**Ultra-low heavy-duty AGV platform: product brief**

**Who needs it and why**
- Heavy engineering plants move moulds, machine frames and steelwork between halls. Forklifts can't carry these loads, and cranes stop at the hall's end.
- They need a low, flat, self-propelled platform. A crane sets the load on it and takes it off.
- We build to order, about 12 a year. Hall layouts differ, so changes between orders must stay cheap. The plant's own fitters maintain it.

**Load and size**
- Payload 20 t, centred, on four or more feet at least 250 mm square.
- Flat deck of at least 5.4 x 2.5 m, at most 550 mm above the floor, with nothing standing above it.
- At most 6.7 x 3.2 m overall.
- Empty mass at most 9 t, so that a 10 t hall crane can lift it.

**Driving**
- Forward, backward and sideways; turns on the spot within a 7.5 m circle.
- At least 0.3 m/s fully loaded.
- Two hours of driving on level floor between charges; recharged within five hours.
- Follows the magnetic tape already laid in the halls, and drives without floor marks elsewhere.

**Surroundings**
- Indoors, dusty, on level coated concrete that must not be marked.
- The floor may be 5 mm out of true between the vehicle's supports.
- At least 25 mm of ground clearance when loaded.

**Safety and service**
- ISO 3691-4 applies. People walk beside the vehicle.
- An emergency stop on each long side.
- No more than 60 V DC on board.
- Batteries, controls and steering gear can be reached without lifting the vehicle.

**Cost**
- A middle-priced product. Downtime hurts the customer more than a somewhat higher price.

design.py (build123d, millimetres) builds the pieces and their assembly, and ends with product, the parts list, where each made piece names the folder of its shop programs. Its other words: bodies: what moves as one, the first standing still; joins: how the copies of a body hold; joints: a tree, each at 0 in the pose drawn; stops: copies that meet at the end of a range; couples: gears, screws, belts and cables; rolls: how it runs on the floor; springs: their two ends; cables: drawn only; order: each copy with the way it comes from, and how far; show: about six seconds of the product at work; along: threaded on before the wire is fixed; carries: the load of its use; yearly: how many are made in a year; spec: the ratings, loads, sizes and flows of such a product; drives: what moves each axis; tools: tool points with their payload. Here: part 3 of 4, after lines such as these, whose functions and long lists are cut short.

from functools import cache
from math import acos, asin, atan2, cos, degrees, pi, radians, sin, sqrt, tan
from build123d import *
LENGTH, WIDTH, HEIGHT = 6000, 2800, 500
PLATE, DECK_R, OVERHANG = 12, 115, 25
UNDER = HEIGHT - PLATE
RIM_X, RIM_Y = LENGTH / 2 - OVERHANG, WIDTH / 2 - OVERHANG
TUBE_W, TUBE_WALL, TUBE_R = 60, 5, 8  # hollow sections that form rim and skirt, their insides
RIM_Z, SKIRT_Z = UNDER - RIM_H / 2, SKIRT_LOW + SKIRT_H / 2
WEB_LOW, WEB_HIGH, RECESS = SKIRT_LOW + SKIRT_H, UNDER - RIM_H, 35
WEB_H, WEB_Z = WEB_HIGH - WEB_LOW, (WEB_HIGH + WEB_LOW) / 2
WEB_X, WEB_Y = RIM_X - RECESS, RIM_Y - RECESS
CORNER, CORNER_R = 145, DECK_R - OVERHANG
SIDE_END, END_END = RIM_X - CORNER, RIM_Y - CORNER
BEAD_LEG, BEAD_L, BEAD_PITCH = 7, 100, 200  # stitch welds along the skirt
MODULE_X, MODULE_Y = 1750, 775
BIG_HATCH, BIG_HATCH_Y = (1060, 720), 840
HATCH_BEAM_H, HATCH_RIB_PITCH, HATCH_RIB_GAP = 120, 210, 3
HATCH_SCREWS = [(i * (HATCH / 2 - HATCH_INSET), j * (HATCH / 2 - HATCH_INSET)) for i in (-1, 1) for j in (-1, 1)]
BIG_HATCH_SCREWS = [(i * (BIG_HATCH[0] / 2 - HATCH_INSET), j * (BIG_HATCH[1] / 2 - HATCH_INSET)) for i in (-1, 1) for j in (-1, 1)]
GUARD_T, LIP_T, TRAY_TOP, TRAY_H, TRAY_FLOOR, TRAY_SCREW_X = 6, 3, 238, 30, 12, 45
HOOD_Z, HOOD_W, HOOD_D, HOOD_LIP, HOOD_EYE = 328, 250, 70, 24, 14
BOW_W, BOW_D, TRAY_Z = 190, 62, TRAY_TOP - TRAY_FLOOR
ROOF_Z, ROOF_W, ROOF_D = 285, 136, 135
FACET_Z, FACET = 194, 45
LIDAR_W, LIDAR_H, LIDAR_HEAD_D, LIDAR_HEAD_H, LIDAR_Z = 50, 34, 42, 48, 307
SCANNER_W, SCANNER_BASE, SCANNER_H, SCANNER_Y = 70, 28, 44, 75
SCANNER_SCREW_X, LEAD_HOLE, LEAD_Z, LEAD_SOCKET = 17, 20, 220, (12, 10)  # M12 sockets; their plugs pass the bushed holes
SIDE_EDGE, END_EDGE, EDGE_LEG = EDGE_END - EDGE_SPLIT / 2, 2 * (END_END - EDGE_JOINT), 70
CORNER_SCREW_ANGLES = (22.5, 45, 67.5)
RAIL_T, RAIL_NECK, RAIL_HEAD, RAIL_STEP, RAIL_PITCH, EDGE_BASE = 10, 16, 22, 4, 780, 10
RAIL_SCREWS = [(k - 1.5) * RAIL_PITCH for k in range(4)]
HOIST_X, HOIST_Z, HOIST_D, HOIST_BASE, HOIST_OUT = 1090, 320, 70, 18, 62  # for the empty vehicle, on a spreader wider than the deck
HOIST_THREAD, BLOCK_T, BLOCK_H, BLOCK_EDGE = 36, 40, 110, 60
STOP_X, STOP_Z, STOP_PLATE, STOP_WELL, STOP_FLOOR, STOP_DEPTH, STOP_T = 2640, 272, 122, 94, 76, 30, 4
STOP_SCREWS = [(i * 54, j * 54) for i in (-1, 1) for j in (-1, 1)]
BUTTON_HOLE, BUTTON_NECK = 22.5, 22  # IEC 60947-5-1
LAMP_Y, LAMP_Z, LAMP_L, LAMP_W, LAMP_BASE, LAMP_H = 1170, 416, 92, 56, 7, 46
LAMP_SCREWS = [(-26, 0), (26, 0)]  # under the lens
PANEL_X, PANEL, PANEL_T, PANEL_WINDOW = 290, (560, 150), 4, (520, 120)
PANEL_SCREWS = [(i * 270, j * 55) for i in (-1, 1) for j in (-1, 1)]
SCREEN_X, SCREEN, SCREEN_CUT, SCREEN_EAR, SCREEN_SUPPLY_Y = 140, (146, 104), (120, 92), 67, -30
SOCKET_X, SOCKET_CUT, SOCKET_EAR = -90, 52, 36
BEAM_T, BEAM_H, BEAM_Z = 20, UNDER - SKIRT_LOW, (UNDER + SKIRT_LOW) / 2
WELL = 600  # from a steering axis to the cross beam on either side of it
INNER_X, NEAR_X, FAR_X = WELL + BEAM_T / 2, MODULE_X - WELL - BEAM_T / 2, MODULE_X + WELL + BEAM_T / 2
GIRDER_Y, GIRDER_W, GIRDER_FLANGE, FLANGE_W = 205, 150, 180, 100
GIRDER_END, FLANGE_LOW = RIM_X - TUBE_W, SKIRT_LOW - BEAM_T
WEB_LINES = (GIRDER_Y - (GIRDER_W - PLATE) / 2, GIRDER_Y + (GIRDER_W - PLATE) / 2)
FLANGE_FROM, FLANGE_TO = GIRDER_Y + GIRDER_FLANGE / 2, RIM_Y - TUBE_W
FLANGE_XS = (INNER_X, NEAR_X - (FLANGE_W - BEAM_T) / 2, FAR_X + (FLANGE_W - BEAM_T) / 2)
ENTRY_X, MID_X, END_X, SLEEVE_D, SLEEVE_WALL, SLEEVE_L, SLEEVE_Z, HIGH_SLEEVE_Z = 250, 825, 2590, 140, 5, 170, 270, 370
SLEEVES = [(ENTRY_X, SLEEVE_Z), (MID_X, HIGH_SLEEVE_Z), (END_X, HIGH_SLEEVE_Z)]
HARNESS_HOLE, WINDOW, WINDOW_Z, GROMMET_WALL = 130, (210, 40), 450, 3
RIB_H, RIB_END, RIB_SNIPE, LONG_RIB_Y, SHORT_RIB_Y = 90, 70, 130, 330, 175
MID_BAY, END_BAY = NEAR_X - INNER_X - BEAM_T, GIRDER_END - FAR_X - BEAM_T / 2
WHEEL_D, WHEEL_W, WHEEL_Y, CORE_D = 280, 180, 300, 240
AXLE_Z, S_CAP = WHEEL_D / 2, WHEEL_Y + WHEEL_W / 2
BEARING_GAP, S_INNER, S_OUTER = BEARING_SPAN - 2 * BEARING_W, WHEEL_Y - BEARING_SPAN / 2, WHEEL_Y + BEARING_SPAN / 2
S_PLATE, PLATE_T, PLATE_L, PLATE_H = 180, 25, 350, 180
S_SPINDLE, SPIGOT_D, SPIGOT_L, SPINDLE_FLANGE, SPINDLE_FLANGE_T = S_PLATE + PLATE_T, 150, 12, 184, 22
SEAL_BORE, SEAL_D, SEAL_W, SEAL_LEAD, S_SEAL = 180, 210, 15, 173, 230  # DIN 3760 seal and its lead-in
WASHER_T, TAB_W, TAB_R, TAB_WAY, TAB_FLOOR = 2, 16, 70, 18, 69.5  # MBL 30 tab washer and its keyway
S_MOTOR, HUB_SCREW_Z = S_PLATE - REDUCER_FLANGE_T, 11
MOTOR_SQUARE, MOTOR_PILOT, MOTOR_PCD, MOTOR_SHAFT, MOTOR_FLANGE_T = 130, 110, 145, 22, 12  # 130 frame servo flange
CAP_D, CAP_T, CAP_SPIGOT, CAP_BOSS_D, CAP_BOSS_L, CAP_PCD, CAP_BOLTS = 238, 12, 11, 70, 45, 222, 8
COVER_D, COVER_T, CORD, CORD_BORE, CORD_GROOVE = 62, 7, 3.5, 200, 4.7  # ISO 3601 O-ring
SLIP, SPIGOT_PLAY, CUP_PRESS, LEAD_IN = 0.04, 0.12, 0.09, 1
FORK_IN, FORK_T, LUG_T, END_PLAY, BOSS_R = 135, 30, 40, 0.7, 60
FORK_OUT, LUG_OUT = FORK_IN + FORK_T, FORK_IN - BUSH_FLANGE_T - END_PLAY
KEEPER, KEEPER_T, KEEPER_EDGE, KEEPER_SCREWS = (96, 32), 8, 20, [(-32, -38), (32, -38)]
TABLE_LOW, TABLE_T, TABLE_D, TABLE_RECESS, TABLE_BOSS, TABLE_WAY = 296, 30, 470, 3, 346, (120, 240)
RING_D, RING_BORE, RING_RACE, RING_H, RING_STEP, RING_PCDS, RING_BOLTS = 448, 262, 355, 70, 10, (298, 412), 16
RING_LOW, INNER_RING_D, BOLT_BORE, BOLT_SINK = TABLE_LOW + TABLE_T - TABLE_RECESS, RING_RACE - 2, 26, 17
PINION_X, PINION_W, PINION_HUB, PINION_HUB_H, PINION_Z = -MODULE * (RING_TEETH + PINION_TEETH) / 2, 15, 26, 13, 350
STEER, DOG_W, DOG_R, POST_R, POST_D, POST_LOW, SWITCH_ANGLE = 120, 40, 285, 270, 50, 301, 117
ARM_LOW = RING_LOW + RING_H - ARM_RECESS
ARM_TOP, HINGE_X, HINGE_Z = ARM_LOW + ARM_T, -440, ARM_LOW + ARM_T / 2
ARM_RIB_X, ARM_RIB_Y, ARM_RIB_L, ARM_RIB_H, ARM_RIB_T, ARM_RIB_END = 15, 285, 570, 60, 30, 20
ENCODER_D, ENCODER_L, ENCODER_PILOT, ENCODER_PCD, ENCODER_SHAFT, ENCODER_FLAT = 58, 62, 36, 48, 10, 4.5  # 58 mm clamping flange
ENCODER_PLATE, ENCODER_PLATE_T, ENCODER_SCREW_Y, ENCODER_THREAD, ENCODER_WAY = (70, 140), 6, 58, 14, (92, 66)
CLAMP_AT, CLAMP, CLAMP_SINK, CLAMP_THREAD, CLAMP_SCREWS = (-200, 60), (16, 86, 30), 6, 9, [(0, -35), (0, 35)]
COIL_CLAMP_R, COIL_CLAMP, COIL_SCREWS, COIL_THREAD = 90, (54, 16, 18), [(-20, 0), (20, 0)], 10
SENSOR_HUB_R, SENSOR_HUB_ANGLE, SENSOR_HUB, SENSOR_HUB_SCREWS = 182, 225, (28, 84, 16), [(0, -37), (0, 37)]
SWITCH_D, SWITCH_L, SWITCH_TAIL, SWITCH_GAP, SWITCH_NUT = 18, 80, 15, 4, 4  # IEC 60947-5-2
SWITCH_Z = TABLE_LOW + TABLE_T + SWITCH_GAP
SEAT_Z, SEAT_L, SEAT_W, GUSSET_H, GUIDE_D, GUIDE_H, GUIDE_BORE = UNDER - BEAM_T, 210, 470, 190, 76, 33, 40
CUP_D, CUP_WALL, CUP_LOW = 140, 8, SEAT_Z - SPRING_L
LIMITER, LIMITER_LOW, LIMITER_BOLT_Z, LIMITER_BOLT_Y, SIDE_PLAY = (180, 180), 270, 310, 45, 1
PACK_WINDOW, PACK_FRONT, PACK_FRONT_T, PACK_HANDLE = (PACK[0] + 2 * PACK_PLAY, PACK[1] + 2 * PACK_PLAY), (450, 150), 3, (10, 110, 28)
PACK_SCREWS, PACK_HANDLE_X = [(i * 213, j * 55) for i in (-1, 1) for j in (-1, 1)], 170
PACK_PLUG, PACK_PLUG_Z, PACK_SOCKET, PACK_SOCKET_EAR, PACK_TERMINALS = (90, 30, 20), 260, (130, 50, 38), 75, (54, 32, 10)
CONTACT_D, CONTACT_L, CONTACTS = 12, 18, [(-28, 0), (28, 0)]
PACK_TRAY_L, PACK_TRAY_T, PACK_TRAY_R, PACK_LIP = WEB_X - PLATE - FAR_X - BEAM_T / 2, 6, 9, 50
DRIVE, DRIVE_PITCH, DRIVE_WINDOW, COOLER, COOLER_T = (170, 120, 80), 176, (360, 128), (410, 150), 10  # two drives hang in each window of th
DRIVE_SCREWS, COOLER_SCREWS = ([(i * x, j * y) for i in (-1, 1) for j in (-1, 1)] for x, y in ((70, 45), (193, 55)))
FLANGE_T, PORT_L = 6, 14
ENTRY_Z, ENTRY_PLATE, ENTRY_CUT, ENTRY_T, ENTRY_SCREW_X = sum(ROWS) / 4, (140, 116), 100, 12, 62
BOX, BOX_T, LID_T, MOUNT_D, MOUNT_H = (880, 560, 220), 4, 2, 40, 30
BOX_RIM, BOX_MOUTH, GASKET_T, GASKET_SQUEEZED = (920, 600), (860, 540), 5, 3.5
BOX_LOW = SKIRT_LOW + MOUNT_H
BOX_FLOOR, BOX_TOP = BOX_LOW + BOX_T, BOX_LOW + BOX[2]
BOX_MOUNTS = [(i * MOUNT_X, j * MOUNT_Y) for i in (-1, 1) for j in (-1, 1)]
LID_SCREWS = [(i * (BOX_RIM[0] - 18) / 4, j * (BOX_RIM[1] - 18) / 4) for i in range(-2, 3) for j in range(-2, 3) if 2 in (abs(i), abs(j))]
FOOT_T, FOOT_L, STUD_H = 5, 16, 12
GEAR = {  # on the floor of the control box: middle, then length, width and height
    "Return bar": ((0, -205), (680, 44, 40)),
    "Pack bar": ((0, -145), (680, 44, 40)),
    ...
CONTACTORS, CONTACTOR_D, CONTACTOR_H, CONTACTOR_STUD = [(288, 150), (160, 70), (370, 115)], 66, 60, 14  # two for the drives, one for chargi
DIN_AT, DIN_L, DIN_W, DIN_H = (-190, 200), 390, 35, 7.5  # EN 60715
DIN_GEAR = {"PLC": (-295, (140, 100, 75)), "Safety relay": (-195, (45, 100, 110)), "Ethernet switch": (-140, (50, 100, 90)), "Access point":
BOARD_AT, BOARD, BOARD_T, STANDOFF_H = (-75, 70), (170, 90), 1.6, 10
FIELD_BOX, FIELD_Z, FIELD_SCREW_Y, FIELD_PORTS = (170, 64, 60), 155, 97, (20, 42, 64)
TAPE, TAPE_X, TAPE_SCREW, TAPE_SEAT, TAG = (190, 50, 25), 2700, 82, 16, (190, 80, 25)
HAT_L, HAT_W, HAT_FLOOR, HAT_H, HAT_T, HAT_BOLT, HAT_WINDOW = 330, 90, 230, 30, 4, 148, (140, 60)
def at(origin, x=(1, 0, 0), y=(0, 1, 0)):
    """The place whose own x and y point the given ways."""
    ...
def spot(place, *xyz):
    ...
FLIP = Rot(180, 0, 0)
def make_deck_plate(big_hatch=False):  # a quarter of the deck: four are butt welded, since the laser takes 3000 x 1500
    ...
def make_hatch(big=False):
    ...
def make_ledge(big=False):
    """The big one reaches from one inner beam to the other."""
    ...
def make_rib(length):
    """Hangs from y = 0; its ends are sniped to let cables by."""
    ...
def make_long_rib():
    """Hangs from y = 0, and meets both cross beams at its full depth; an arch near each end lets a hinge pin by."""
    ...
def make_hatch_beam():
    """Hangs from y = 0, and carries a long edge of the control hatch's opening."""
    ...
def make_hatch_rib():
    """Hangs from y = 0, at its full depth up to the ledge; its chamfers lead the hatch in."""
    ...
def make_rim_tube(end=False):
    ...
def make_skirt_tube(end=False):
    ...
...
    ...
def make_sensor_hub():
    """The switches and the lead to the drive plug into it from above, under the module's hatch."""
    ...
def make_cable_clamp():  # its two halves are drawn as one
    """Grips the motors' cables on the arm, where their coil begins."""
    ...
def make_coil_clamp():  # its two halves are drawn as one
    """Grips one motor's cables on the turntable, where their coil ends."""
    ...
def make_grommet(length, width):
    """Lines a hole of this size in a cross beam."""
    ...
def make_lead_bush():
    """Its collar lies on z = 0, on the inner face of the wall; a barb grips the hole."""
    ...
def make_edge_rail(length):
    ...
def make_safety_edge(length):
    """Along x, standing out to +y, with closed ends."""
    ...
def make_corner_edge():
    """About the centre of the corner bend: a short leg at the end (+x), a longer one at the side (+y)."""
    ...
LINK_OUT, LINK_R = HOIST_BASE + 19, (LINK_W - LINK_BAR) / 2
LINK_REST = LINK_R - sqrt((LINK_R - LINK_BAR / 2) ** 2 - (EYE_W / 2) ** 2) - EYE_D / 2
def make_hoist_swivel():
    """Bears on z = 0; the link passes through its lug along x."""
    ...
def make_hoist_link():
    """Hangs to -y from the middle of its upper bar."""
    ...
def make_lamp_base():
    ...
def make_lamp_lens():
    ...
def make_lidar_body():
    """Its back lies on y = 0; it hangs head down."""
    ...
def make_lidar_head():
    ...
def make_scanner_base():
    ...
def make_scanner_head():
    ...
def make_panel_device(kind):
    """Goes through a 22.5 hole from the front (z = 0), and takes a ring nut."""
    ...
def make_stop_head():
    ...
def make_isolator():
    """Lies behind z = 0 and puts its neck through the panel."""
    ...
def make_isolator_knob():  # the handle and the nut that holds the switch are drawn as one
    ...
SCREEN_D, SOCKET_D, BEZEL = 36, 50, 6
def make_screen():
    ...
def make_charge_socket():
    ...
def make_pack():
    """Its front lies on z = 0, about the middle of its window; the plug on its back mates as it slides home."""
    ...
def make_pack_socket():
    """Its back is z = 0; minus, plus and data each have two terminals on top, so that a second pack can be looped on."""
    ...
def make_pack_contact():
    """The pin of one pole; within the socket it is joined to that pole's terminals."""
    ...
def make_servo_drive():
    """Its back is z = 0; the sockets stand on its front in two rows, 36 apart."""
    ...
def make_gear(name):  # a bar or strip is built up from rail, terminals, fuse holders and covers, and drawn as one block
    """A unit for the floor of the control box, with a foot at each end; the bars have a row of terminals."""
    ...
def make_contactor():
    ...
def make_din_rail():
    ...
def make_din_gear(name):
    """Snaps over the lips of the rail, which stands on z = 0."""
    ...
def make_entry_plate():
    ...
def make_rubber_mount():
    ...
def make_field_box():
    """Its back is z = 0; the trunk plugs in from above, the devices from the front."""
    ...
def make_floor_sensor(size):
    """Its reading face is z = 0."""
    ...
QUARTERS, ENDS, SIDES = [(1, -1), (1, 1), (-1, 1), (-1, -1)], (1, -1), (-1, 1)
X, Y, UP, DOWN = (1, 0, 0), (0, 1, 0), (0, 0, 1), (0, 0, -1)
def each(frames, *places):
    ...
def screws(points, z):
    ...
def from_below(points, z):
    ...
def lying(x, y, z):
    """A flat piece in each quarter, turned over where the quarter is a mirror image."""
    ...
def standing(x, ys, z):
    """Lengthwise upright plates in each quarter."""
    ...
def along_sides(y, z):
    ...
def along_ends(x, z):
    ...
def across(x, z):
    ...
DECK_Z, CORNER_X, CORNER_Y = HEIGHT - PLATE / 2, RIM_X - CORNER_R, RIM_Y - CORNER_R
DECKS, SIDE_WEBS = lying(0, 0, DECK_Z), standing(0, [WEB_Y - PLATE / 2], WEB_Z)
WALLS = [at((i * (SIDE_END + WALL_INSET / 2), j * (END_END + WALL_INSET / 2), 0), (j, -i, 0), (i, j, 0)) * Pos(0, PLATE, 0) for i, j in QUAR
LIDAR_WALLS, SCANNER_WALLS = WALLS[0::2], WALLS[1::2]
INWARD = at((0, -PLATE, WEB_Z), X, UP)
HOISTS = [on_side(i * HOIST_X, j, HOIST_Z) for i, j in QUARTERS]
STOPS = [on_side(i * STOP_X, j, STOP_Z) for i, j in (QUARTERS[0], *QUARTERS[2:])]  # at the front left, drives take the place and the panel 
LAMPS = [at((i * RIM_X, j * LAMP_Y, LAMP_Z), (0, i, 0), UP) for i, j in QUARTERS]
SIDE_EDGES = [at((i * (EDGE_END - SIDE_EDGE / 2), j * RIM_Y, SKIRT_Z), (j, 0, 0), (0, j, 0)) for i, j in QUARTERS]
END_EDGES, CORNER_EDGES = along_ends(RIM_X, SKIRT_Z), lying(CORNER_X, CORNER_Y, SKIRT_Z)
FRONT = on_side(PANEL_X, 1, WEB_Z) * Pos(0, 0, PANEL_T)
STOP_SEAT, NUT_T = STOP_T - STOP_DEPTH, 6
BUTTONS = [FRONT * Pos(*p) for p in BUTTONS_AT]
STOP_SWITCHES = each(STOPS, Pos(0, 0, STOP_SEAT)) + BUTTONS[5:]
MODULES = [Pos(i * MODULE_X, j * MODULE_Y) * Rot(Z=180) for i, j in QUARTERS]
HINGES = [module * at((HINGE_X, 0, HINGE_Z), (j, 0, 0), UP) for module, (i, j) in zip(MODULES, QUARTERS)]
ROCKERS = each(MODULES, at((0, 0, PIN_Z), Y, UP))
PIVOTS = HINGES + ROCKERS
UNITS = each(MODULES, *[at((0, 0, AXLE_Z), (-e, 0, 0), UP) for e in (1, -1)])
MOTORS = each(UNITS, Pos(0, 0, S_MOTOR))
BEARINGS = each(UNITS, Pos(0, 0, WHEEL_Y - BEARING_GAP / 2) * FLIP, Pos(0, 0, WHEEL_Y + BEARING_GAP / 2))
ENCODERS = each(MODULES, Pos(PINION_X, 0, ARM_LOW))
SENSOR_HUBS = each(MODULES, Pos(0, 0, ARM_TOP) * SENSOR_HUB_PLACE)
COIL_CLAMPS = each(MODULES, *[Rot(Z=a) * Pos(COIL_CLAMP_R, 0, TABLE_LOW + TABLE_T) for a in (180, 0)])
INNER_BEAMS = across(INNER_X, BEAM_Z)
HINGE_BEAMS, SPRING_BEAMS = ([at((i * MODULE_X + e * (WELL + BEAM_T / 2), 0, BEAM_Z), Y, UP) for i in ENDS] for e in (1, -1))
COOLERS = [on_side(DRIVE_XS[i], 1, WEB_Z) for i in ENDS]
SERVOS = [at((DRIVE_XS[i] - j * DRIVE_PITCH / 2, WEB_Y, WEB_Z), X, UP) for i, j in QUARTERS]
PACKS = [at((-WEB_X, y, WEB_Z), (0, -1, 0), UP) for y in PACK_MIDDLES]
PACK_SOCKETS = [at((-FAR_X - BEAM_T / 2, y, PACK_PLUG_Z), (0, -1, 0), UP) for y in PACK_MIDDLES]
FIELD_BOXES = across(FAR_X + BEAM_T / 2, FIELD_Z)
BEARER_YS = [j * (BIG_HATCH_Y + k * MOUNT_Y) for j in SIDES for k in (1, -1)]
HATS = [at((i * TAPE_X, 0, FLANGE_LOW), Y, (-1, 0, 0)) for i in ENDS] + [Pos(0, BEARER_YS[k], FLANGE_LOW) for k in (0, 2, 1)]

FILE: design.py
FLOOR = Pos(0, BIG_HATCH_Y, BOX_FLOOR)
ENTRY_PLATES = [at((x, BIG_HATCH_Y + j * BOX[1] / 2, ENTRY_Z), (-j, 0, 0), UP) for x, j in ENTRIES]
FORK_MID, LUG_MID, FLANGE_Z = FORK_IN + FORK_T / 2, LUG_OUT - LUG_T / 2, FLANGE_LOW + BEAM_T / 2


def stitches(half):
    count = round(half / BEAD_PITCH)
    return [Pos((k + 0.5) * BEAD_PITCH, 0) for k in range(-count, count)]


SIDE_STITCHES, END_STITCHES = each(along_sides(WEB_Y, WEB_LOW), *stitches(SIDE_END)), each(along_ends(WEB_X, WEB_LOW), *stitches(END_END))

PLACES = {
    "Deck plate": [DECKS[0], DECKS[3]],
    "Deck plate with hatch": DECKS[1:3],
    "Module hatch": [Pos(i * MODULE_X, j * MODULE_Y, DECK_Z) for i, j in QUARTERS],
    "Control hatch": [Pos(0, BIG_HATCH_Y, DECK_Z)],
    "Module ledge": each(MODULES, Pos(0, 0, DECK_Z - PLATE)),
    "Control ledge": [Pos(0, BIG_HATCH_Y, DECK_Z - PLATE)],
    "Hatch screw": each(MODULES, *screws(HATCH_SCREWS, HEIGHT)) + each([Pos(0, BIG_HATCH_Y)], *screws(BIG_HATCH_SCREWS, HEIGHT)),
    "Hatch plug": [Pos(i * MODULE_X, j * MODULE_Y, HEIGHT) for i, j in QUARTERS] + [Pos(0, BIG_HATCH_Y, HEIGHT)],
    "Long rib": each(MODULES, *[at((0, j * LONG_RIB_Y, UNDER), X, UP) for j in SIDES]) + [at((0, j * SHORT_RIB_Y - MODULE_Y, UNDER), X, UP) for j in SIDES],
    "Middle rib": standing((INNER_X + NEAR_X) / 2, [MODULE_Y + j * SHORT_RIB_Y for j in SIDES], UNDER),
    "Hatch beam": [at((0, BIG_HATCH_Y + j * (BIG_HATCH[1] + PLATE) / 2, UNDER - PLATE), X, UP) for j in SIDES],
    "Hatch rib": [at(((k - 1.5) * HATCH_RIB_PITCH, BIG_HATCH_Y, UNDER), Y, UP) for k in range(4)],
    "Short rib": standing(GIRDER_END - END_BAY / 2, [MODULE_Y + j * SHORT_RIB_Y for j in SIDES], UNDER),
    "Side rim": along_sides(RIM_Y - TUBE_W / 2, RIM_Z),
    "End rim": along_ends(RIM_X - TUBE_W / 2, RIM_Z),
    "Side skirt": along_sides(RIM_Y - TUBE_W / 2, SKIRT_Z),
    "End skirt": along_ends(RIM_X - TUBE_W / 2, SKIRT_Z),
    "Side web with stop": [SIDE_WEBS[0], SIDE_WEBS[3]],
    "Side web with panel": [SIDE_WEBS[1]],
    "Side web with drives": [SIDE_WEBS[2]],
    "End web": across(WEB_X - PLATE / 2, WEB_Z)[:1],
    "Rear web": across(WEB_X - PLATE / 2, WEB_Z)[1:],
    "Stitch weld": SIDE_STITCHES + END_STITCHES,
    "Corner weld": lying(SIDE_END, WEB_Y - PLATE, WEB_Z) + [at((i * (WEB_X - PLATE), j * END_END, WEB_Z), (0, j, 0), (i, 0, 0)) for i, j in QUARTERS],
    "Rim corner": lying(CORNER_X, CORNER_Y, RIM_Z),
    "Skirt corner": CORNER_EDGES,
    "Corner shelf": lying(CORNER_X, CORNER_Y, WEB_LOW - GUARD_T / 2) + lying(CORNER_X, CORNER_Y, WEB_HIGH + GUARD_T / 2),
    "Lidar wall": each(LIDAR_WALLS, INWARD * Pos(0, 0, -PLATE / 2)),
    "Scanner wall": each(SCANNER_WALLS, INWARD * Pos(0, 0, -PLATE / 2)),
    "Hood plate": each(LIDAR_WALLS, Pos(0, 0, HOOD_Z - LIP_T)),
    "Hood lip": each(LIDAR_WALLS, Pos(0, 0, HOOD_Z - HOOD_LIP)),
    "Lidar floor": each(LIDAR_WALLS, Pos(0, 0, TRAY_Z)),
    "Lidar band": each(LIDAR_WALLS, Pos(0, 0, TRAY_TOP - TRAY_H)),
    "Lidar body": each(LIDAR_WALLS, Pos(0, 0, LIDAR_Z)),
    "Lidar head": each(LIDAR_WALLS, Pos(0, 0, LIDAR_Z)),
    "Lidar screw": each(LIDAR_WALLS, *[INWARD * p for p in screws(wall_holes(True)[1], 0)]),
    "Scanner roof": each(SCANNER_WALLS, Pos(0, 0, ROOF_Z - GUARD_T)),
    "Scanner floor": each(SCANNER_WALLS, Pos(0, 0, FACET_Z)),
    "Scanner band": each(SCANNER_WALLS, Pos(0, 0, FACET_Z)),
    "Scanner base": each(SCANNER_WALLS, Pos(0, SCANNER_Y, FACET_Z + TRAY_FLOOR)),
    "Scanner head": each(SCANNER_WALLS, Pos(0, SCANNER_Y, FACET_Z + TRAY_FLOOR)),
    "Scanner screw": each(SCANNER_WALLS, *from_below([(i * SCANNER_SCREW_X, SCANNER_Y) for i in ENDS], FACET_Z)),
    "Guard screw": [wall * INWARD * p for q, wall in enumerate(WALLS) for p in screws(wall_holes(q % 2 == 0)[0], 0)],
    "Lifting block": standing(HOIST_X, [WEB_Y - PLATE - BLOCK_T / 2], HOIST_Z),
    "Hoist swivel": HOISTS,
    "Hoist link": each(HOISTS, Pos(0, LINK_REST, LINK_OUT)),
    "Stop housing": STOPS,
    "Stop screw": each(STOPS, *screws(STOP_SCREWS, STOP_T)),
    "Stop switch": STOP_SWITCHES,
    "Stop head": STOP_SWITCHES,
    "Ring nut": each(STOPS, Pos(0, 0, -STOP_DEPTH) * FLIP) + each(BUTTONS, Pos(0, 0, -PANEL_T) * FLIP),
    "Lamp base": LAMPS,
    "Lamp lens": LAMPS,
    "Lamp screw": each(LAMPS, *screws(LAMP_SCREWS, LAMP_BASE)),
    "Lead bush": each(LAMPS, Pos(0, 0, -TUBE_W) * FLIP) + each(CORNER_EDGES, Location(LEAD_FACE.offset(-TUBE_WALL)) * FLIP) + [wall * INWARD * Pos(0, (LEAD_Z if q % 2 else LIDAR_Z) - WEB_Z) for q, wall in enumerate(WALLS)],
    "Side edge": SIDE_EDGES,
    "Side edge rail": SIDE_EDGES,
    "End edge": END_EDGES,
    "End edge rail": END_EDGES,
    "Corner edge": CORNER_EDGES,
    "Edge screw": each(SIDE_EDGES + END_EDGES, *[Pos(x, RAIL_T, 0) * Rot(-90, 0, 0) for x in RAIL_SCREWS]) + each(CORNER_EDGES, *[Location(radial(CORNER_R + EDGE_BASE, a)) for a in CORNER_SCREW_ANGLES]),
    "Operator panel": [FRONT * Pos(0, 0, -PANEL_T / 2)],
    "Panel screw": each([FRONT], *screws(PANEL_SCREWS, 0)),
    "Key switch": BUTTONS[:1],
    "Reset button": BUTTONS[1:2],
    "Antenna": BUTTONS[2:3],
    "Back-off button": BUTTONS[3:4],
    "Release socket": BUTTONS[4:5],
    "Isolator": [FRONT * Pos(0, 0, -PANEL_T)],
    "Isolator knob": [FRONT],
    "Touch screen": [FRONT * Pos(SCREEN_X, 0)],
    "Charging socket": [FRONT * Pos(SOCKET_X, 0)],
    "Bezel screw": each([FRONT], *screws(SCREEN_SCREWS + SOCKET_SCREWS, BEZEL)),
    "Inner beam": INNER_BEAMS,
    "Hinge beam": HINGE_BEAMS,
    "Spring beam": SPRING_BEAMS,
    "Girder web": standing(0, WEB_LINES, BEAM_Z),
    "Girder flange": along_sides(GIRDER_Y, FLANGE_Z),
    "Beam flange": [Pos(i * x, j * (FLANGE_FROM + FLANGE_TO) / 2, FLANGE_Z) for i, j in QUARTERS for x in FLANGE_XS],
    "Bearer": [Pos(0, y, FLANGE_Z) for y in BEARER_YS],
    "Sleeve": [at((i * x, j * GIRDER_Y, z), (-j, 0, 0), UP) for i, j in QUARTERS for x, z in SLEEVES],
    "Harness grommet": each(INNER_BEAMS + HINGE_BEAMS + SPRING_BEAMS, Pos(0, SLEEVE_Z - BEAM_Z)),
    "Window grommet": each(MODULES, at((-WELL - BEAM_T / 2, 0, WINDOW_Z), Y, UP)),
    "Hinge lug": each(MODULES, *[at((HINGE_X, j * FORK_MID, HINGE_Z), X, UP) for j in SIDES]),
    "Spring seat": each(MODULES, Pos(WELL - SEAT_L / 2, 0, SEAT_Z + BEAM_T / 2)),
    "Seat gusset": each(MODULES, *[at((WELL, j * (SEAT_W + BEAM_T) / 2, UNDER), X, UP) for j in SIDES]),
    "Spring guide": each(MODULES, *screws(CUPS, SEAT_Z - GUIDE_H)),
    "Limiter": each(MODULES, at((WELL - PLATE_T / 2, 0, LIMITER_LOW), Y, UP)),
    "Limiter bolt": each(MODULES, *[at((WELL - PLATE_T, j * LIMITER_BOLT_Y, LIMITER_BOLT_Z), (0, -1, 0), UP) for j in SIDES]),
    "Pivot pin": PIVOTS,
    "Keeper": each(PIVOTS, Pos(0, 0, FORK_OUT)),
    "Keeper screw": each(PIVOTS, *screws(KEEPER_SCREWS, FORK_OUT + KEEPER_T)),
    "Bush": each(PIVOTS, FLIP * Pos(0, 0, LUG_OUT), Pos(0, 0, LUG_OUT)),
    "Arm": each(MODULES, Pos(0, 0, ARM_LOW)),
    "Arm rib": each(MODULES, *[at((ARM_RIB_X, j * ARM_RIB_Y, ARM_LOW), X, UP) for j in SIDES]),
    "Knuckle": [at(spot(hinge, 0, 0, e * LUG_MID), (-1, 0, 0), UP) for hinge in HINGES for e in (-1, 1)],
    "Spring cup": each(MODULES, *screws(CUPS, CUP_LOW)),
    "Cup floor": each(MODULES, *screws(CUPS, CUP_LOW)),
    "Spring": each(MODULES, *screws(CUPS, CUP_LOW)),
    "Buffer": each(MODULES, *screws(CUPS, CUP_LOW)),
    "Stack pin": each(MODULES, *screws(CUPS, CUP_LOW)),
    "Stack pin screw": each(MODULES, *from_below(CUPS, CUP_LOW - PLATE)),
    "Stop post": each(MODULES, *screws(POSTS, POST_LOW)),
    "Proximity switch": each(MODULES, *screws(SWITCHES, SWITCH_Z)),
    "Switch nut": each(MODULES, *from_below(SWITCHES, ARM_LOW)),
    "Sensor hub": SENSOR_HUBS,
    "Sensor hub screw": each(SENSOR_HUBS, *screws(SENSOR_HUB_SCREWS, SENSOR_HUB[2])),
    "Coil clamp": COIL_CLAMPS,
    "Coil clamp screw": each(COIL_CLAMPS, *screws(COIL_SCREWS, COIL_CLAMP[2])),
    "Cable clamp": each(MODULES, Pos(*CLAMP_AT, ARM_TOP)),
    "Clamp screw": each(MODULES, *screws(CLAMP_THREADS, ARM_TOP + CLAMP[2] - CLAMP_SINK)),
    "Encoder plate": each(ENCODERS, Pos(0, 0, -ENCODER_PLATE_T)),
    "Encoder plate screw": each(ENCODERS, *from_below(ENCODER_PLATE_SCREWS, -ENCODER_PLATE_T)),
    "Heading encoder": ENCODERS,
    "Encoder shaft": ENCODERS,
    "Encoder screw": each(ENCODERS, *from_below(ENCODER_SCREWS, -ENCODER_PLATE_T)),
    "Pinion": each(MODULES, Pos(PINION_X, 0, PINION_Z)),
    "Pinion screw": each(MODULES, at((PINION_X - ENCODER_FLAT - 8, 0, PINION_Z + SET_SCREW_Z), UP, Y)),
    "Slewing inner ring": each(MODULES, Pos(0, 0, RING_LOW)),
    "Slewing outer ring": each(MODULES, Pos(0, 0, RING_LOW)),

    "Inner ring bolt": each(MODULES, *screws(INNER_BOLTS, ARM_TOP - BOLT_SINK)),
    "Outer ring bolt": each(MODULES, *screws(OUTER_BOLTS, RING_LOW + RING_H - RING_STEP - BOLT_SINK)),
    "Turntable": each(MODULES, Pos(0, 0, TABLE_LOW)),
    "Yoke lug": each(ROCKERS, Pos(0, 0, -LUG_MID), Pos(0, 0, LUG_MID)),
    "Cheek": each(ROCKERS, Pos(0, 0, -FORK_MID), Pos(0, 0, FORK_MID)),
    "Drive plate": each(UNITS, Pos(0, 0, S_PLATE + PLATE_T / 2)),
    "Drive plate bolt": each(UNITS, *screws(PLATE_HOLES, S_SPINDLE)),
    "Spindle": each(UNITS, Pos(0, 0, S_SPINDLE)),
    "Spindle bolt": each(UNITS, *from_below(SPINDLE_HOLES, S_MOTOR)),
    "Reducer housing": MOTORS,
    "Reducer input": MOTORS,
    "Reducer output": MOTORS,
    "Hub screw": each(MOTORS, at((-MOTOR_SHAFT / 2 - 10, 0, HUB_SCREW_Z), UP, Y)),
    "Motor stator": MOTORS,
    "Motor rotor": MOTORS,
    "Motor brake": MOTORS,
    "Motor encoder": MOTORS,
    "Motor screw": each(MOTORS, *from_below(MOTOR_HOLES, -MOTOR_FLANGE_T)),
    "Wheel core": each(UNITS, Pos(0, 0, WHEEL_Y)),
    "Tread": each(UNITS, Pos(0, 0, WHEEL_Y)),
    "Bearing cup": BEARINGS,
    "Bearing cone": BEARINGS,
    "Hub seal": each(UNITS, Pos(0, 0, S_SEAL)),
    "Tab washer": each(UNITS, Pos(0, 0, S_OUTER)),
    "Lock nut": each(UNITS, Pos(0, 0, S_OUTER + WASHER_T)),
    "Hub cap": each(UNITS, Pos(0, 0, S_CAP)),
    "Cap ring": each(UNITS, Pos(0, 0, S_CAP + CORD_Z)),
    "End cover": each(UNITS, Pos(0, 0, S_CAP + CAP_T - COVER_T)),
    "Cap screw": each(UNITS, *screws(CAP_HOLES, S_CAP + CAP_T)),
    "Cooling plate": COOLERS,
    "Cooling plate screw": each(COOLERS, *screws(COOLER_SCREWS, COOLER_T)),
    "Servo drive": SERVOS,
    "Drive screw": each(SERVOS, *from_below(DRIVE_SCREWS, -COOLER_T)),
    "Pack tray": [Pos(PLATE - WEB_X + PACK_TRAY_L / 2, y, WEB_Z - PACK_WINDOW[1] / 2) for y in PACK_MIDDLES],
    "Pack socket": PACK_SOCKETS,
    "Pack contact": each(PACK_SOCKETS, *screws(CONTACTS, PACK_SOCKET[2] - PACK_PLUG[2])),
    "Pack socket screw": each(PACK_SOCKETS, *screws([(i * PACK_SOCKET_EAR, 0) for i in ENDS], FLANGE_T)),
    "Battery pack": PACKS,
    "Pack screw": each(PACKS, *screws(PACK_SCREWS, PACK_FRONT_T)),
    "Field box": FIELD_BOXES,
    "Field box screw": each(FIELD_BOXES, *screws([(i * FIELD_SCREW_Y, 0) for i in ENDS], FLANGE_T)),
    "Sensor bracket": HATS,
    "Bracket screw": each(HATS, *from_below([(i * HAT_BOLT, 0) for i in ENDS], -HAT_T)),
    "Tape sensor": each(HATS[:4], Pos(0, 0, HAT_T - HAT_H)),
    "Tag reader": each(HATS[4:], Pos(0, 0, HAT_T - HAT_H)),
    "Sensor screw": each(HATS, *screws([(i * TAPE_SCREW, 0) for i in ENDS], HAT_T - HAT_H + TAPE_SEAT)),
    "Rubber mount": each([FLOOR], *screws(BOX_MOUNTS, -BOX_T - MOUNT_H)),
    "Mount screw": each([FLOOR], *screws(BOX_MOUNTS, 0)),
    "Control box": [FLOOR * Pos(0, 0, -BOX_T)],
    "Box end": [at((i * (BOX[0] - BOX_T) / 2, BIG_HATCH_Y, BOX_LOW), Y, UP) for i in ENDS],
    "Box rim": [Pos(0, BIG_HATCH_Y, BOX_TOP - BOX_T)],
    "Lid gasket": [Pos(0, BIG_HATCH_Y, BOX_TOP - (GASKET_T - GASKET_SQUEEZED) / 2)],
    "Box lid": [Pos(0, BIG_HATCH_Y, BOX_TOP + GASKET_SQUEEZED)],
    "Lid screw": each([Pos(0, BIG_HATCH_Y)], *screws(LID_SCREWS, BOX_TOP + GASKET_SQUEEZED + LID_T)),
    "Entry plate": ENTRY_PLATES,
    "Entry screw": each(ENTRY_PLATES, *screws([(i * ENTRY_SCREW_X, 0) for i in ENDS], ENTRY_T)),
    **{name: [FLOOR * Pos(*middle)] for name, (middle, size) in GEAR.items()},
    "Contactor": each([FLOOR], *screws(CONTACTORS, 0)),
    "Gear screw": each([FLOOR], *screws(FLOOR_THREADS, FOOT_T)),
    "DIN rail": [FLOOR * Pos(*DIN_AT)],
    "Rail screw": each([FLOOR], *screws(DIN_THREADS, 1)),
    **{name: [FLOOR * Pos(x, DIN_AT[1])] for name, (x, size) in DIN_GEAR.items()},
    "Standoff": each([FLOOR], *screws(BOARD_THREADS, 0)),
    "Output board": [FLOOR * Pos(*BOARD_AT, STANDOFF_H)],
    "Board screw": each([FLOOR], *screws(BOARD_THREADS, STANDOFF_H + BOARD_T)),
}


if __name__ == "__main__":
    assembly = Compound(
        children=[
            *[place * make_deck_plate() for place in PLACES["Deck plate"]],  # Deck plate
            *[place * make_deck_plate(True) for place in PLACES["Deck plate with hatch"]],  # Deck plate with hatch
            *[place * make_hatch() for place in PLACES["Module hatch"]],  # Module hatch
            *[place * make_hatch(True) for place in PLACES["Control hatch"]],  # Control hatch
            *[place * make_ledge() for place in PLACES["Module ledge"]],  # Module ledge
            *[place * make_ledge(True) for place in PLACES["Control ledge"]],  # Control ledge
            *[place * make_screw(8, 25, "sunk") for place in PLACES["Hatch screw"]],  # Hatch screw
            *[place * make_screw(12, 12, "set") for place in PLACES["Hatch plug"]],  # Hatch plug
            *[place * make_long_rib() for place in PLACES["Long rib"]],  # Long rib
            *[place * make_rib(MID_BAY) for place in PLACES["Middle rib"]],  # Middle rib
            *[place * make_hatch_beam() for place in PLACES["Hatch beam"]],  # Hatch beam
            *[place * make_hatch_rib() for place in PLACES["Hatch rib"]],  # Hatch rib
            *[place * make_rib(END_BAY) for place in PLACES["Short rib"]],  # Short rib
            *[place * make_rim_tube() for place in PLACES["Side rim"]],  # Side rim
            *[place * make_rim_tube(True) for place in PLACES["End rim"]],  # End rim
            *[place * make_skirt_tube() for place in PLACES["Side skirt"]],  # Side skirt
            *[place * make_skirt_tube(True) for place in PLACES["End skirt"]],  # End skirt
            *[place * make_side_web("stop") for place in PLACES["Side web with stop"]],  # Side web with stop
            *[place * make_side_web("panel") for place in PLACES["Side web with panel"]],  # Side web with panel
            *[place * make_side_web("drives") for place in PLACES["Side web with drives"]],  # Side web with drives
            *[place * make_end_web() for place in PLACES["End web"]],  # End web
            *[place * make_end_web(True) for place in PLACES["Rear web"]],  # Rear web
            *[place * make_stitch_weld() for place in PLACES["Stitch weld"]],  # Stitch weld
            *[place * make_corner_weld() for place in PLACES["Corner weld"]],  # Corner weld
            *[place * make_corner_bend() for place in PLACES["Rim corner"]],  # Rim corner
            *[place * make_corner_bend(True) for place in PLACES["Skirt corner"]],  # Skirt corner
            *[place * make_corner_shelf() for place in PLACES["Corner shelf"]],  # Corner shelf
            *[place * make_corner_wall(True) for place in PLACES["Lidar wall"]],  # Lidar wall
            *[place * make_corner_wall() for place in PLACES["Scanner wall"]],  # Scanner wall
            *[place * make_hood_plate() for place in PLACES["Hood plate"]],  # Hood plate
            *[place * make_bow(True) for place in PLACES["Hood lip"]],  # Hood lip
            *[place * make_lidar_floor() for place in PLACES["Lidar floor"]],  # Lidar floor
            *[place * make_bow() for place in PLACES["Lidar band"]],  # Lidar band
            *[place * make_lidar_body() for place in PLACES["Lidar body"]],  # Lidar body
            *[place * make_lidar_head() for place in PLACES["Lidar head"]],  # Lidar head
            *[place * make_screw(4, 20) for place in PLACES["Lidar screw"]],  # Lidar screw
            *[place * make_scanner_roof() for place in PLACES["Scanner roof"]],  # Scanner roof
            *[place * make_scanner_floor() for place in PLACES["Scanner floor"]],  # Scanner floor
            *[place * make_scanner_band() for place in PLACES["Scanner band"]],  # Scanner band
            *[place * make_scanner_base() for place in PLACES["Scanner base"]],  # Scanner base
            *[place * make_scanner_head() for place in PLACES["Scanner head"]],  # Scanner head
            *[place * make_screw(4, 20, "button") for place in PLACES["Scanner screw"]],  # Scanner screw
            *[place * make_screw(6, 20) for place in PLACES["Guard screw"]],  # Guard screw
            *[place * make_lifting_block() for place in PLACES["Lifting block"]],  # Lifting block
            *[place * make_hoist_swivel() for place in PLACES["Hoist swivel"]],  # Hoist swivel
            *[place * make_hoist_link() for place in PLACES["Hoist link"]],  # Hoist link
            *[place * make_stop_housing() for place in PLACES["Stop housing"]],  # Stop housing
            *[place * make_screw(4, 12, "button") for place in PLACES["Stop screw"]],  # Stop screw
            *[place * make_panel_device("stop") for place in PLACES["Stop switch"]],  # Stop switch
            *[place * make_stop_head() for place in PLACES["Stop head"]],  # Stop head
            *[place * make_ring(30, BUTTON_NECK, NUT_T) for place in PLACES["Ring nut"]],  # Ring nut
            *[place * make_lamp_base() for place in PLACES["Lamp base"]],  # Lamp base
            *[place * make_screw(4, 12, "button") for place in PLACES["Lamp screw"]],  # Lamp screw
            *[place * make_lamp_lens() for place in PLACES["Lamp lens"]],  # Lamp lens
            *[place * make_lead_bush() for place in PLACES["Lead bush"]],  # Lead bush
            *[place * make_safety_edge(SIDE_EDGE) for place in PLACES["Side edge"]],  # Side edge
            *[place * make_edge_rail(SIDE_EDGE) for place in PLACES["Side edge rail"]],  # Side edge rail
            *[place * make_safety_edge(END_EDGE) for place in PLACES["End edge"]],  # End edge
            *[place * make_edge_rail(END_EDGE) for place in PLACES["End edge rail"]],  # End edge rail
            *[place * make_corner_edge() for place in PLACES["Corner edge"]],  # Corner edge
            *[place * make_screw(5, 16, "button") for place in PLACES["Edge screw"]],  # Edge screw
            *[place * make_operator_panel() for place in PLACES["Operator panel"]],  # Operator panel
            *[place * make_screw(5, 12, "button") for place in PLACES["Panel screw"]],  # Panel screw
            *[place * make_panel_device("key") for place in PLACES["Key switch"]],  # Key switch
            *[place * make_panel_device("reset") for place in PLACES["Reset button"]],  # Reset button
            *[place * make_panel_device("antenna") for place in PLACES["Antenna"]],  # Antenna
            *[place * make_panel_device("reset") for place in PLACES["Back-off button"]],  # Back-off button
            *[place * make_panel_device("socket") for place in PLACES["Release socket"]],  # Release socket
            *[place * make_isolator() for place in PLACES["Isolator"]],  # Isolator
            *[place * make_isolator_knob() for place in PLACES["Isolator knob"]],  # Isolator knob
            *[place * make_screen() for place in PLACES["Touch screen"]],  # Touch screen
            *[place * make_charge_socket() for place in PLACES["Charging socket"]],  # Charging socket
            *[place * make_screw(4, 10, "button") for place in PLACES["Bezel screw"]],  # Bezel screw
            *[place * make_cross_beam("inner") for place in PLACES["Inner beam"]],  # Inner beam
            *[place * make_cross_beam("hinge") for place in PLACES["Hinge beam"]],  # Hinge beam
            *[place * make_cross_beam("spring") for place in PLACES["Spring beam"]],  # Spring beam
            *[place * make_girder_web() for place in PLACES["Girder web"]],  # Girder web
            *[place * make_girder_flange() for place in PLACES["Girder flange"]],  # Girder flange
            *[place * make_beam_flange() for place in PLACES["Beam flange"]],  # Beam flange
            *[place * make_bearer() for place in PLACES["Bearer"]],  # Bearer
            *[place * make_sleeve() for place in PLACES["Sleeve"]],  # Sleeve
            *[place * make_grommet(HARNESS_HOLE, HARNESS_HOLE) for place in PLACES["Harness grommet"]],  # Harness grommet
            *[place * make_grommet(*WINDOW) for place in PLACES["Window grommet"]],  # Window grommet
            *[place * make_hinge_lug() for place in PLACES["Hinge lug"]],  # Hinge lug
            *[place * make_spring_seat() for place in PLACES["Spring seat"]],  # Spring seat
            *[place * make_seat_gusset() for place in PLACES["Seat gusset"]],  # Seat gusset
            *[place * make_spring_guide() for place in PLACES["Spring guide"]],  # Spring guide
            *[place * make_limiter() for place in PLACES["Limiter"]],  # Limiter
            *[place * make_screw(16, 45) for place in PLACES["Limiter bolt"]],  # Limiter bolt
            *[place * make_pivot_pin() for place in PLACES["Pivot pin"]],  # Pivot pin
            *[place * make_keeper() for place in PLACES["Keeper"]],  # Keeper
            *[place * make_screw(8, 25) for place in PLACES["Keeper screw"]],  # Keeper screw
            *[place * make_bush() for place in PLACES["Bush"]],  # Bush
            *[place * make_arm() for place in PLACES["Arm"]],  # Arm
            *[place * make_arm_rib() for place in PLACES["Arm rib"]],  # Arm rib
            *[place * make_knuckle() for place in PLACES["Knuckle"]],  # Knuckle
            *[place * make_spring_cup() for place in PLACES["Spring cup"]],  # Spring cup
            *[place * make_cup_floor() for place in PLACES["Cup floor"]],  # Cup floor
            *[place * make_spring() for place in PLACES["Spring"]],  # Spring
            *[place * make_buffer() for place in PLACES["Buffer"]],  # Buffer
            *[place * make_stack_pin() for place in PLACES["Stack pin"]],  # Stack pin
            *[place * make_screw(12, 30) for place in PLACES["Stack pin screw"]],  # Stack pin screw
            *[place * make_stop_post() for place in PLACES["Stop post"]],  # Stop post
            *[place * make_proximity_switch() for place in PLACES["Proximity switch"]],  # Proximity switch
            *[place * make_nut(SWITCH_D, 24, SWITCH_NUT) for place in PLACES["Switch nut"]],  # Switch nut
            *[place * make_sensor_hub() for place in PLACES["Sensor hub"]],  # Sensor hub
            *[place * make_screw(4, 25) for place in PLACES["Sensor hub screw"]],  # Sensor hub screw
            *[place * make_coil_clamp() for place in PLACES["Coil clamp"]],  # Coil clamp
            *[place * make_screw(5, 25) for place in PLACES["Coil clamp screw"]],  # Coil clamp screw
            *[place * make_cable_clamp() for place in PLACES["Cable clamp"]],  # Cable clamp
            *[place * make_screw(5, 30) for place in PLACES["Clamp screw"]],  # Clamp screw
            *[place * make_encoder_plate() for place in PLACES["Encoder plate"]],  # Encoder plate
            *[place * make_screw(6, 16) for place in PLACES["Encoder plate screw"]],  # Encoder plate screw
            *[place * make_encoder() for place in PLACES["Heading encoder"]],  # Heading encoder
            *[place * make_encoder_shaft() for place in PLACES["Encoder shaft"]],  # Encoder shaft
            *[place * make_screw(4, 12) for place in PLACES["Encoder screw"]],  # Encoder screw
            *[place * make_pinion() for place in PLACES["Pinion"]],  # Pinion
            *[place * make_screw(4, 8, "set") for place in PLACES["Pinion screw"]],  # Pinion screw
            *[place * make_inner_ring() for place in PLACES["Slewing inner ring"]],  # Slewing inner ring
            *[place * make_outer_ring() for place in PLACES["Slewing outer ring"]],  # Slewing outer ring
            *[place * make_screw(16, 45) for place in PLACES["Inner ring bolt"]],  # Inner ring bolt
            *[place * make_screw(16, 65) for place in PLACES["Outer ring bolt"]],  # Outer ring bolt
            *[place * make_turntable() for place in PLACES["Turntable"]],  # Turntable
            *[place * make_yoke_lug() for place in PLACES["Yoke lug"]],  # Yoke lug
            *[place * make_cheek() for place in PLACES["Cheek"]],  # Cheek
            *[place * make_drive_plate() for place in PLACES["Drive plate"]],  # Drive plate
            *[place * make_screw(16, 50) for place in PLACES["Drive plate bolt"]],  # Drive plate bolt
            *[place * make_spindle() for place in PLACES["Spindle"]],  # Spindle
            *[place * make_screw(10, 55) for place in PLACES["Spindle bolt"]],  # Spindle bolt
            *[place * make_reducer_housing() for place in PLACES["Reducer housing"]],  # Reducer housing
            *[place * make_reducer_input() for place in PLACES["Reducer input"]],  # Reducer input
            *[place * make_screw(5, 10, "set") for place in PLACES["Hub screw"]],  # Hub screw
            *[place * make_reducer_output() for place in PLACES["Reducer output"]],  # Reducer output
            *[place * make_motor_stator() for place in PLACES["Motor stator"]],  # Motor stator
            *[place * make_motor_rotor() for place in PLACES["Motor rotor"]],  # Motor rotor
            *[place * make_motor_brake() for place in PLACES["Motor brake"]],  # Motor brake
            *[place * make_motor_encoder() for place in PLACES["Motor encoder"]],  # Motor encoder
            *[place * make_screw(8, 25) for place in PLACES["Motor screw"]],  # Motor screw
            *[place * make_wheel_core() for place in PLACES["Wheel core"]],  # Wheel core
            *[place * make_tread() for place in PLACES["Tread"]],  # Tread
            *[place * make_bearing(True) for place in PLACES["Bearing cup"]],  # Bearing cup
            *[place * make_bearing() for place in PLACES["Bearing cone"]],  # Bearing cone
            *[place * make_ring(SEAL_D + RUBBER_PRESS, SEAL_BORE, SEAL_W, LEAD_IN) for place in PLACES["Hub seal"]],  # Hub seal
            *[place * make_tab_washer() for place in PLACES["Tab washer"]],  # Tab washer
            *[place * make_lock_nut() for place in PLACES["Lock nut"]],  # Lock nut
            *[place * make_hub_cap() for place in PLACES["Hub cap"]],  # Hub cap
            *[place * make_o_ring() for place in PLACES["Cap ring"]],  # Cap ring
            *[place * make_end_cover() for place in PLACES["End cover"]],  # End cover
            *[place * make_screw(8, 30) for place in PLACES["Cap screw"]],  # Cap screw
            *[place * make_cooling_plate() for place in PLACES["Cooling plate"]],  # Cooling plate
            *[place * make_screw(6, 20) for place in PLACES["Cooling plate screw"]],  # Cooling plate screw
            *[place * make_servo_drive() for place in PLACES["Servo drive"]],  # Servo drive
            *[place * make_screw(5, 20, "button") for place in PLACES["Drive screw"]],  # Drive screw
            *[place * make_pack_tray() for place in PLACES["Pack tray"]],  # Pack tray
            *[place * make_pack_socket() for place in PLACES["Pack socket"]],  # Pack socket
            *[place * make_pack_contact() for place in PLACES["Pack contact"]],  # Pack contact
            *[place * make_screw(6, 20) for place in PLACES["Pack socket screw"]],  # Pack socket screw
            *[place * make_pack() for place in PLACES["Battery pack"]],  # Battery pack
            *[place * make_screw(6, 12) for place in PLACES["Pack screw"]],  # Pack screw
            *[place * make_field_box() for place in PLACES["Field box"]],  # Field box
            *[place * make_screw(6, 20) for place in PLACES["Field box screw"]],  # Field box screw
            *[place * make_sensor_bracket() for place in PLACES["Sensor bracket"]],  # Sensor bracket
            *[place * make_screw(8, 20) for place in PLACES["Bracket screw"]],  # Bracket screw
            *[place * make_floor_sensor(TAPE) for place in PLACES["Tape sensor"]],  # Tape sensor
            *[place * make_floor_sensor(TAG) for place in PLACES["Tag reader"]],  # Tag reader
            *[place * make_screw(5, 20) for place in PLACES["Sensor screw"]],  # Sensor screw
            *[place * make_rubber_mount() for place in PLACES["Rubber mount"]],  # Rubber mount
            *[place * make_screw(8, 12) for place in PLACES["Mount screw"]],  # Mount screw
            *[place * make_control_box() for place in PLACES["Control box"]],  # Control box
            *[place * make_box_end() for place in PLACES["Box end"]],  # Box end
            *[place * make_box_rim() for place in PLACES["Box rim"]],  # Box rim
            *[place * make_lid_gasket() for place in PLACES["Lid gasket"]],  # Lid gasket
            *[place * make_box_lid() for place in PLACES["Box lid"]],  # Box lid
            *[place * make_screw(4, 10) for place in PLACES["Lid screw"]],  # Lid screw
            *[place * make_entry_plate() for place in PLACES["Entry plate"]],  # Entry plate
            *[place * make_screw(4, 16) for place in PLACES["Entry screw"]],  # Entry screw
            *[place * make_gear("Return bar") for place in PLACES["Return bar"]],  # Return bar
            *[place * make_gear("Pack bar") for place in PLACES["Pack bar"]],  # Pack bar
            *[place * make_gear("Fuse bar") for place in PLACES["Fuse bar"]],  # Fuse bar
            *[place * make_gear("Terminal strip") for place in PLACES["Terminal strip"]],  # Terminal strip
            *[place * make_gear("Navigation computer") for place in PLACES["Navigation computer"]],  # Navigation computer
            *[place * make_gear("Converter") for place in PLACES["Converter"]],  # Converter
            *[place * make_gear("Precharge unit") for place in PLACES["Precharge unit"]],  # Precharge unit
            *[place * make_gear("Main fuse") for place in PLACES["Main fuse"]],  # Main fuse
            *[place * make_gear("Charge fuse") for place in PLACES["Charge fuse"]],  # Charge fuse
            *[place * make_gear("Control fuse") for place in PLACES["Control fuse"]],  # Control fuse
            *[place * make_contactor() for place in PLACES["Contactor"]],  # Contactor
            *[place * make_screw(4, 10) for place in PLACES["Gear screw"]],  # Gear screw
            *[place * make_din_rail() for place in PLACES["DIN rail"]],  # DIN rail
            *[place * make_screw(4, 6, "button") for place in PLACES["Rail screw"]],  # Rail screw
            *[place * make_din_gear("PLC") for place in PLACES["PLC"]],  # PLC
            *[place * make_din_gear("Safety relay") for place in PLACES["Safety relay"]],  # Safety relay
            *[place * make_din_gear("Ethernet switch") for place in PLACES["Ethernet switch"]],  # Ethernet switch
            *[place * make_din_gear("Access point") for place in PLACES["Access point"]],  # Access point
            *[place * make_din_gear("Release relay") for place in PLACES["Release relay"]],  # Release relay
            *[place * make_standoff() for place in PLACES["Standoff"]],  # Standoff
            *[place * make_output_board() for place in PLACES["Output board"]],  # Output board
            *[place * make_screw(3, 6, "button") for place in PLACES["Board screw"]],  # Board screw
        ]
    )


# ---- The product

S355, S235, C45, ALLOY = "structural steel S355", "mild steel S235", "steel C45", "alloy steel 42CrMo4"
YELLOW, DARK, GREY = "#f8cc14 paint", "dark grey paint", "light grey paint"
BLACK, RED, RUBBER = "black plastic", "#d81c14 plastic", "black rubber"
MOTOR = "servo motor 48 V 1.5 kW 3000 rpm, 130 flange, with 24 V 6 N m spring brake and encoder"
REDUCER = "planetary reducer 142, three stages, 120:1, 800 N m, 1600 N m peak, splined shaft"
BEARING = "tapered roller bearing L432349/L432310, 158.75x205.58x23.8"
SLEWING = "four-point slewing ring bearing 355, sealed, outside gear module 5, 93 teeth"
ENCODER = "absolute multiturn encoder 58 mm, 24 V, CANopen"
LIDAR, SCANNER = "navigation lidar 270 degrees, 24 V 4 W", "obstacle laser scanner 270 degrees, 24 V 3 W"
HOIST, STOP, LAMP = "swivel hoist ring M36, 8 t", "emergency stop button 22 mm, two NC contacts, 24 V 3 A", "LED warning lamp with sounder, 24 V 3 W"
RECEPTACLE = "blind-mate battery receptacle 60 V 300 A with data contacts"
FILLER = "MAG filler wire ISO 14341 G3Si1"
NAMES = ["front right", "front left", "rear left", "rear right"]
WHEELS = [f"{name} wheel {k}" for name in NAMES for k in (1, 2)]


def made(folder, material, finish):
    return {"folder": folder, "material": material, "finish": finish}


def bought(name, finish, grams, material, threads=()):
    return {"bought": name, "finish": finish, "grams": grams, "material": material, **({"threads": threads} if threads else {})}


def thread(size, start, end, male=False, pitch=None):
    return {"male": male, "d": size, "pitch": pitch or {3: 0.5, 4: 0.7, 5: 0.8, 8: 1.25, 12: 1.75, 16: 2, 36: 4}[size], "from": start, "to": end}


def sockets(size, points, start, end):
    return [thread(size, (x, y, start), (x, y, end)) for x, y in points]


def all_of(*names):
    return [f"{name}-{n + 1}" for name in names for n in range(len(PLACES[name]))]


def share(k, parts, *names):
    """The k-th of so many equal shares of these pieces' copies."""
    return [copy for name in names for copy in all_of(name)[k * len(PLACES[name]) // parts : (k + 1) * len(PLACES[name]) // parts]]


def one(name, k=0):
    return all_of(name)[k]


def place_of(copy):
    name, _, number = copy.rpartition("-")
    return PLACES[name][int(number) - 1]


NECK = [thread(BUTTON_NECK, (0, 0, 0), (0, 0, -14), True, 1)]
PIECES = {
    "Deck plate": made("deck_plate", S355, YELLOW),
    "Deck plate with hatch": made("deck_plate_with_hatch", S355, YELLOW),
    "Module hatch": made("module_hatch", S355, YELLOW),
    "Control hatch": made("control_hatch", S355, YELLOW),
    "Module ledge": made("module_ledge", S355, YELLOW),
    "Control ledge": made("control_ledge", S355, YELLOW),
    "Hatch screw": {"bought": "ISO10642 M8x25", "finish": YELLOW},
    "Hatch plug": {"bought": "ISO4026 M12x12", "finish": YELLOW},
    "Long rib": made("long_rib", S355, YELLOW),
    "Middle rib": made("middle_rib", S355, YELLOW),
    "Hatch beam": made("hatch_beam", S355, YELLOW),
    "Hatch rib": made("hatch_rib", S355, YELLOW),
    "Short rib": made("short_rib", S355, YELLOW),
    "Side rim": made("side_rim", S355, YELLOW),
    "End rim": made("end_rim", S355, YELLOW),
    "Side skirt": made("side_skirt", S355, YELLOW),
    "End skirt": made("end_skirt", S355, YELLOW),
    "Side web with stop": made("side_web_with_stop", S355, YELLOW),
    "Side web with panel": made("side_web_with_panel", S355, YELLOW),
    "Side web with drives": made("side_web_with_drives", S355, YELLOW),
    "End web": made("end_web", S355, YELLOW),
    "Rear web": made("rear_web", S355, YELLOW),
    "Stitch weld": bought(f"{FILLER}, laid as a fillet weld {BEAD_LEG} x {BEAD_L}", YELLOW, 29, "steel"),
    "Corner weld": bought(f"{FILLER}, laid as a corner weld {PLATE} x {WEB_H}", YELLOW, 75, "steel"),
    "Rim corner": made("rim_corner", S235, YELLOW),
    "Skirt corner": made("skirt_corner", S235, YELLOW),
    "Corner shelf": made("corner_shelf", S235, YELLOW),
    "Lidar wall": made("lidar_wall", S355, YELLOW),
    "Scanner wall": made("scanner_wall", S355, YELLOW),
    "Hood plate": made("hood_plate", S235, YELLOW),
    "Hood lip": made("hood_lip", S235, YELLOW),
    "Lidar floor": made("lidar_floor", S235, YELLOW),
    "Lidar band": made("lidar_band", S235, YELLOW),
    "Lidar body": bought(LIDAR, "#58b0e0 paint", 130, "aluminium", [thread(4, (i * SCANNER_SCREW_X, 0, 0), (i * SCANNER_SCREW_X, 10, 0)) for i in ENDS]),
    "Lidar head": bought(LIDAR, BLACK, 60, "PC"),
    "Lidar screw": {"bought": "ISO4762 M4x20"},
    "Scanner roof": made("scanner_roof", S235, YELLOW),
    "Scanner floor": made("scanner_floor", S235, YELLOW),
    "Scanner band": made("scanner_band", S235, YELLOW),
    "Scanner base": bought(SCANNER, "light grey paint", 220, "aluminium", sockets(4, [(i * SCANNER_SCREW_X, 0) for i in ENDS], 0, 10)),
    "Scanner head": bought(SCANNER, BLACK, 110, "PC"),
    "Scanner screw": {"bought": "ISO7380 M4x20"},
    "Guard screw": {"bought": "ISO4762 M6x20"},
    "Lifting block": made("lifting_block", S355, YELLOW),
    "Hoist swivel": bought(HOIST, "black paint", 1300, "steel", [thread(HOIST_THREAD, (0, 0, 0), (0, 0, -PLATE - BLOCK_T), True)]),
    "Hoist link": bought(HOIST, "#c01818 paint", 560, "steel"),
    "Stop housing": made("stop_housing", "PA12", "#1648a8 paint"),
    "Stop screw": {"bought": "ISO7380 M4x12"},
    "Stop switch": bought(STOP, BLACK, 50, "PA6", NECK),
    "Stop head": bought(STOP, RED, 15, "PA6"),
    "Ring nut": bought("ring nut M22x1", BLACK, 4, "PA6", [thread(BUTTON_NECK, (0, 0, 0), (0, 0, NUT_T), pitch=1)]),
    "Lamp base": bought(LAMP, "white plastic", 50, "ABS"),
    "Lamp screw": {"bought": "ISO7380 M4x12"},
    "Lamp lens": bought(LAMP, RED, 40, "PC"),
    "Lead bush": bought(f"barbed push-in cable bush for a {LEAD_HOLE} hole", RUBBER, 2, "rubber EPDM"),
    "Side edge": bought(f"safety edge 35x55 with contact strip, {SIDE_EDGE:g} long", RUBBER, 4000, "rubber EPDM"),
    "Side edge rail": bought(f"mounting rail for safety edge, {SIDE_EDGE - 2 * RAIL_T:g} long", "aluminium", 1350, "aluminium"),
    "End edge": bought(f"safety edge 35x55 with contact strip, {END_EDGE:g} long", RUBBER, 3700, "rubber EPDM"),
    "End edge rail": bought(f"mounting rail for safety edge, {END_EDGE - 2 * RAIL_T:g} long", "aluminium", 1250, "aluminium"),
    "Corner edge": bought("safety edge corner 35x55, R90, with contact strip", RUBBER, 700, "rubber EPDM"),
    "Edge screw": {"bought": "ISO7380 M5x16"},
    "Operator panel": made("operator_panel", S235, GREY),
    "Panel screw": {"bought": "ISO7380 M5x12"},
    "Key switch": bought("key switch 22 mm, 24 V 3 A", BLACK, 70, "PA6", NECK),
    "Reset button": bought("reset push button 22 mm, 24 V 3 A", "blue plastic", 45, "PA6", NECK),
    "Antenna": bought("WLAN puck antenna 2.4 and 5 GHz", BLACK, 60, "ABS", NECK),
    "Back-off button": bought("hold-to-run push button 22 mm, two NO contacts, 24 V 3 A", "yellow plastic", 45, "PA6", NECK),
    "Release socket": bought("panel socket 22 mm with cap, 24 V 10 A", BLACK, 40, "PA6", NECK),
    "Isolator": bought("battery isolator switch 60 V 350 A", BLACK, 450, "PA6", [thread(BUTTON_NECK, (0, 0, 0), (0, 0, 14), True, 1)]),

    "Isolator knob": bought("rotary handle for battery isolator", RED, 50, "PA6", [thread(BUTTON_NECK, (0, 0, 0), (0, 0, 12), pitch=1)]),
    "Touch screen": bought("touch screen 4.3 inch, 24 V 5 W", BLACK, 350, "ABS"),
    "Charging socket": bought("charging socket 60 V 120 A with pilot contacts and cap", BLACK, 300, "PA6"),
    "Bezel screw": {"bought": "ISO7380 M4x10"},
    "Inner beam": made("inner_beam", S355, YELLOW),
    "Hinge beam": made("hinge_beam", S355, YELLOW),
    "Spring beam": made("spring_beam", S355, YELLOW),
    "Girder web": made("girder_web", S355, YELLOW),
    "Girder flange": made("girder_flange", S355, YELLOW),
    "Beam flange": made("beam_flange", S355, YELLOW),
    "Bearer": made("bearer", S355, YELLOW),
    "Sleeve": made("sleeve", S235, YELLOW),
    "Harness grommet": bought("grommet for a 130 hole in 20 plate", RUBBER, 45, "rubber EPDM"),
    "Window grommet": bought("oval grommet for a 210x40 hole in 20 plate", RUBBER, 52, "rubber EPDM"),
    "Hinge lug": made("hinge_lug", S355, YELLOW),
    "Spring seat": made("spring_seat", S355, YELLOW),
    "Seat gusset": made("seat_gusset", S355, YELLOW),
    "Spring guide": made("spring_guide", S355, YELLOW),
    "Limiter": made("limiter", S355, "zinc steel"),
    "Limiter bolt": {"bought": "ISO4762 M16x45"},
    "Pivot pin": made("pivot_pin", ALLOY, "steel"),
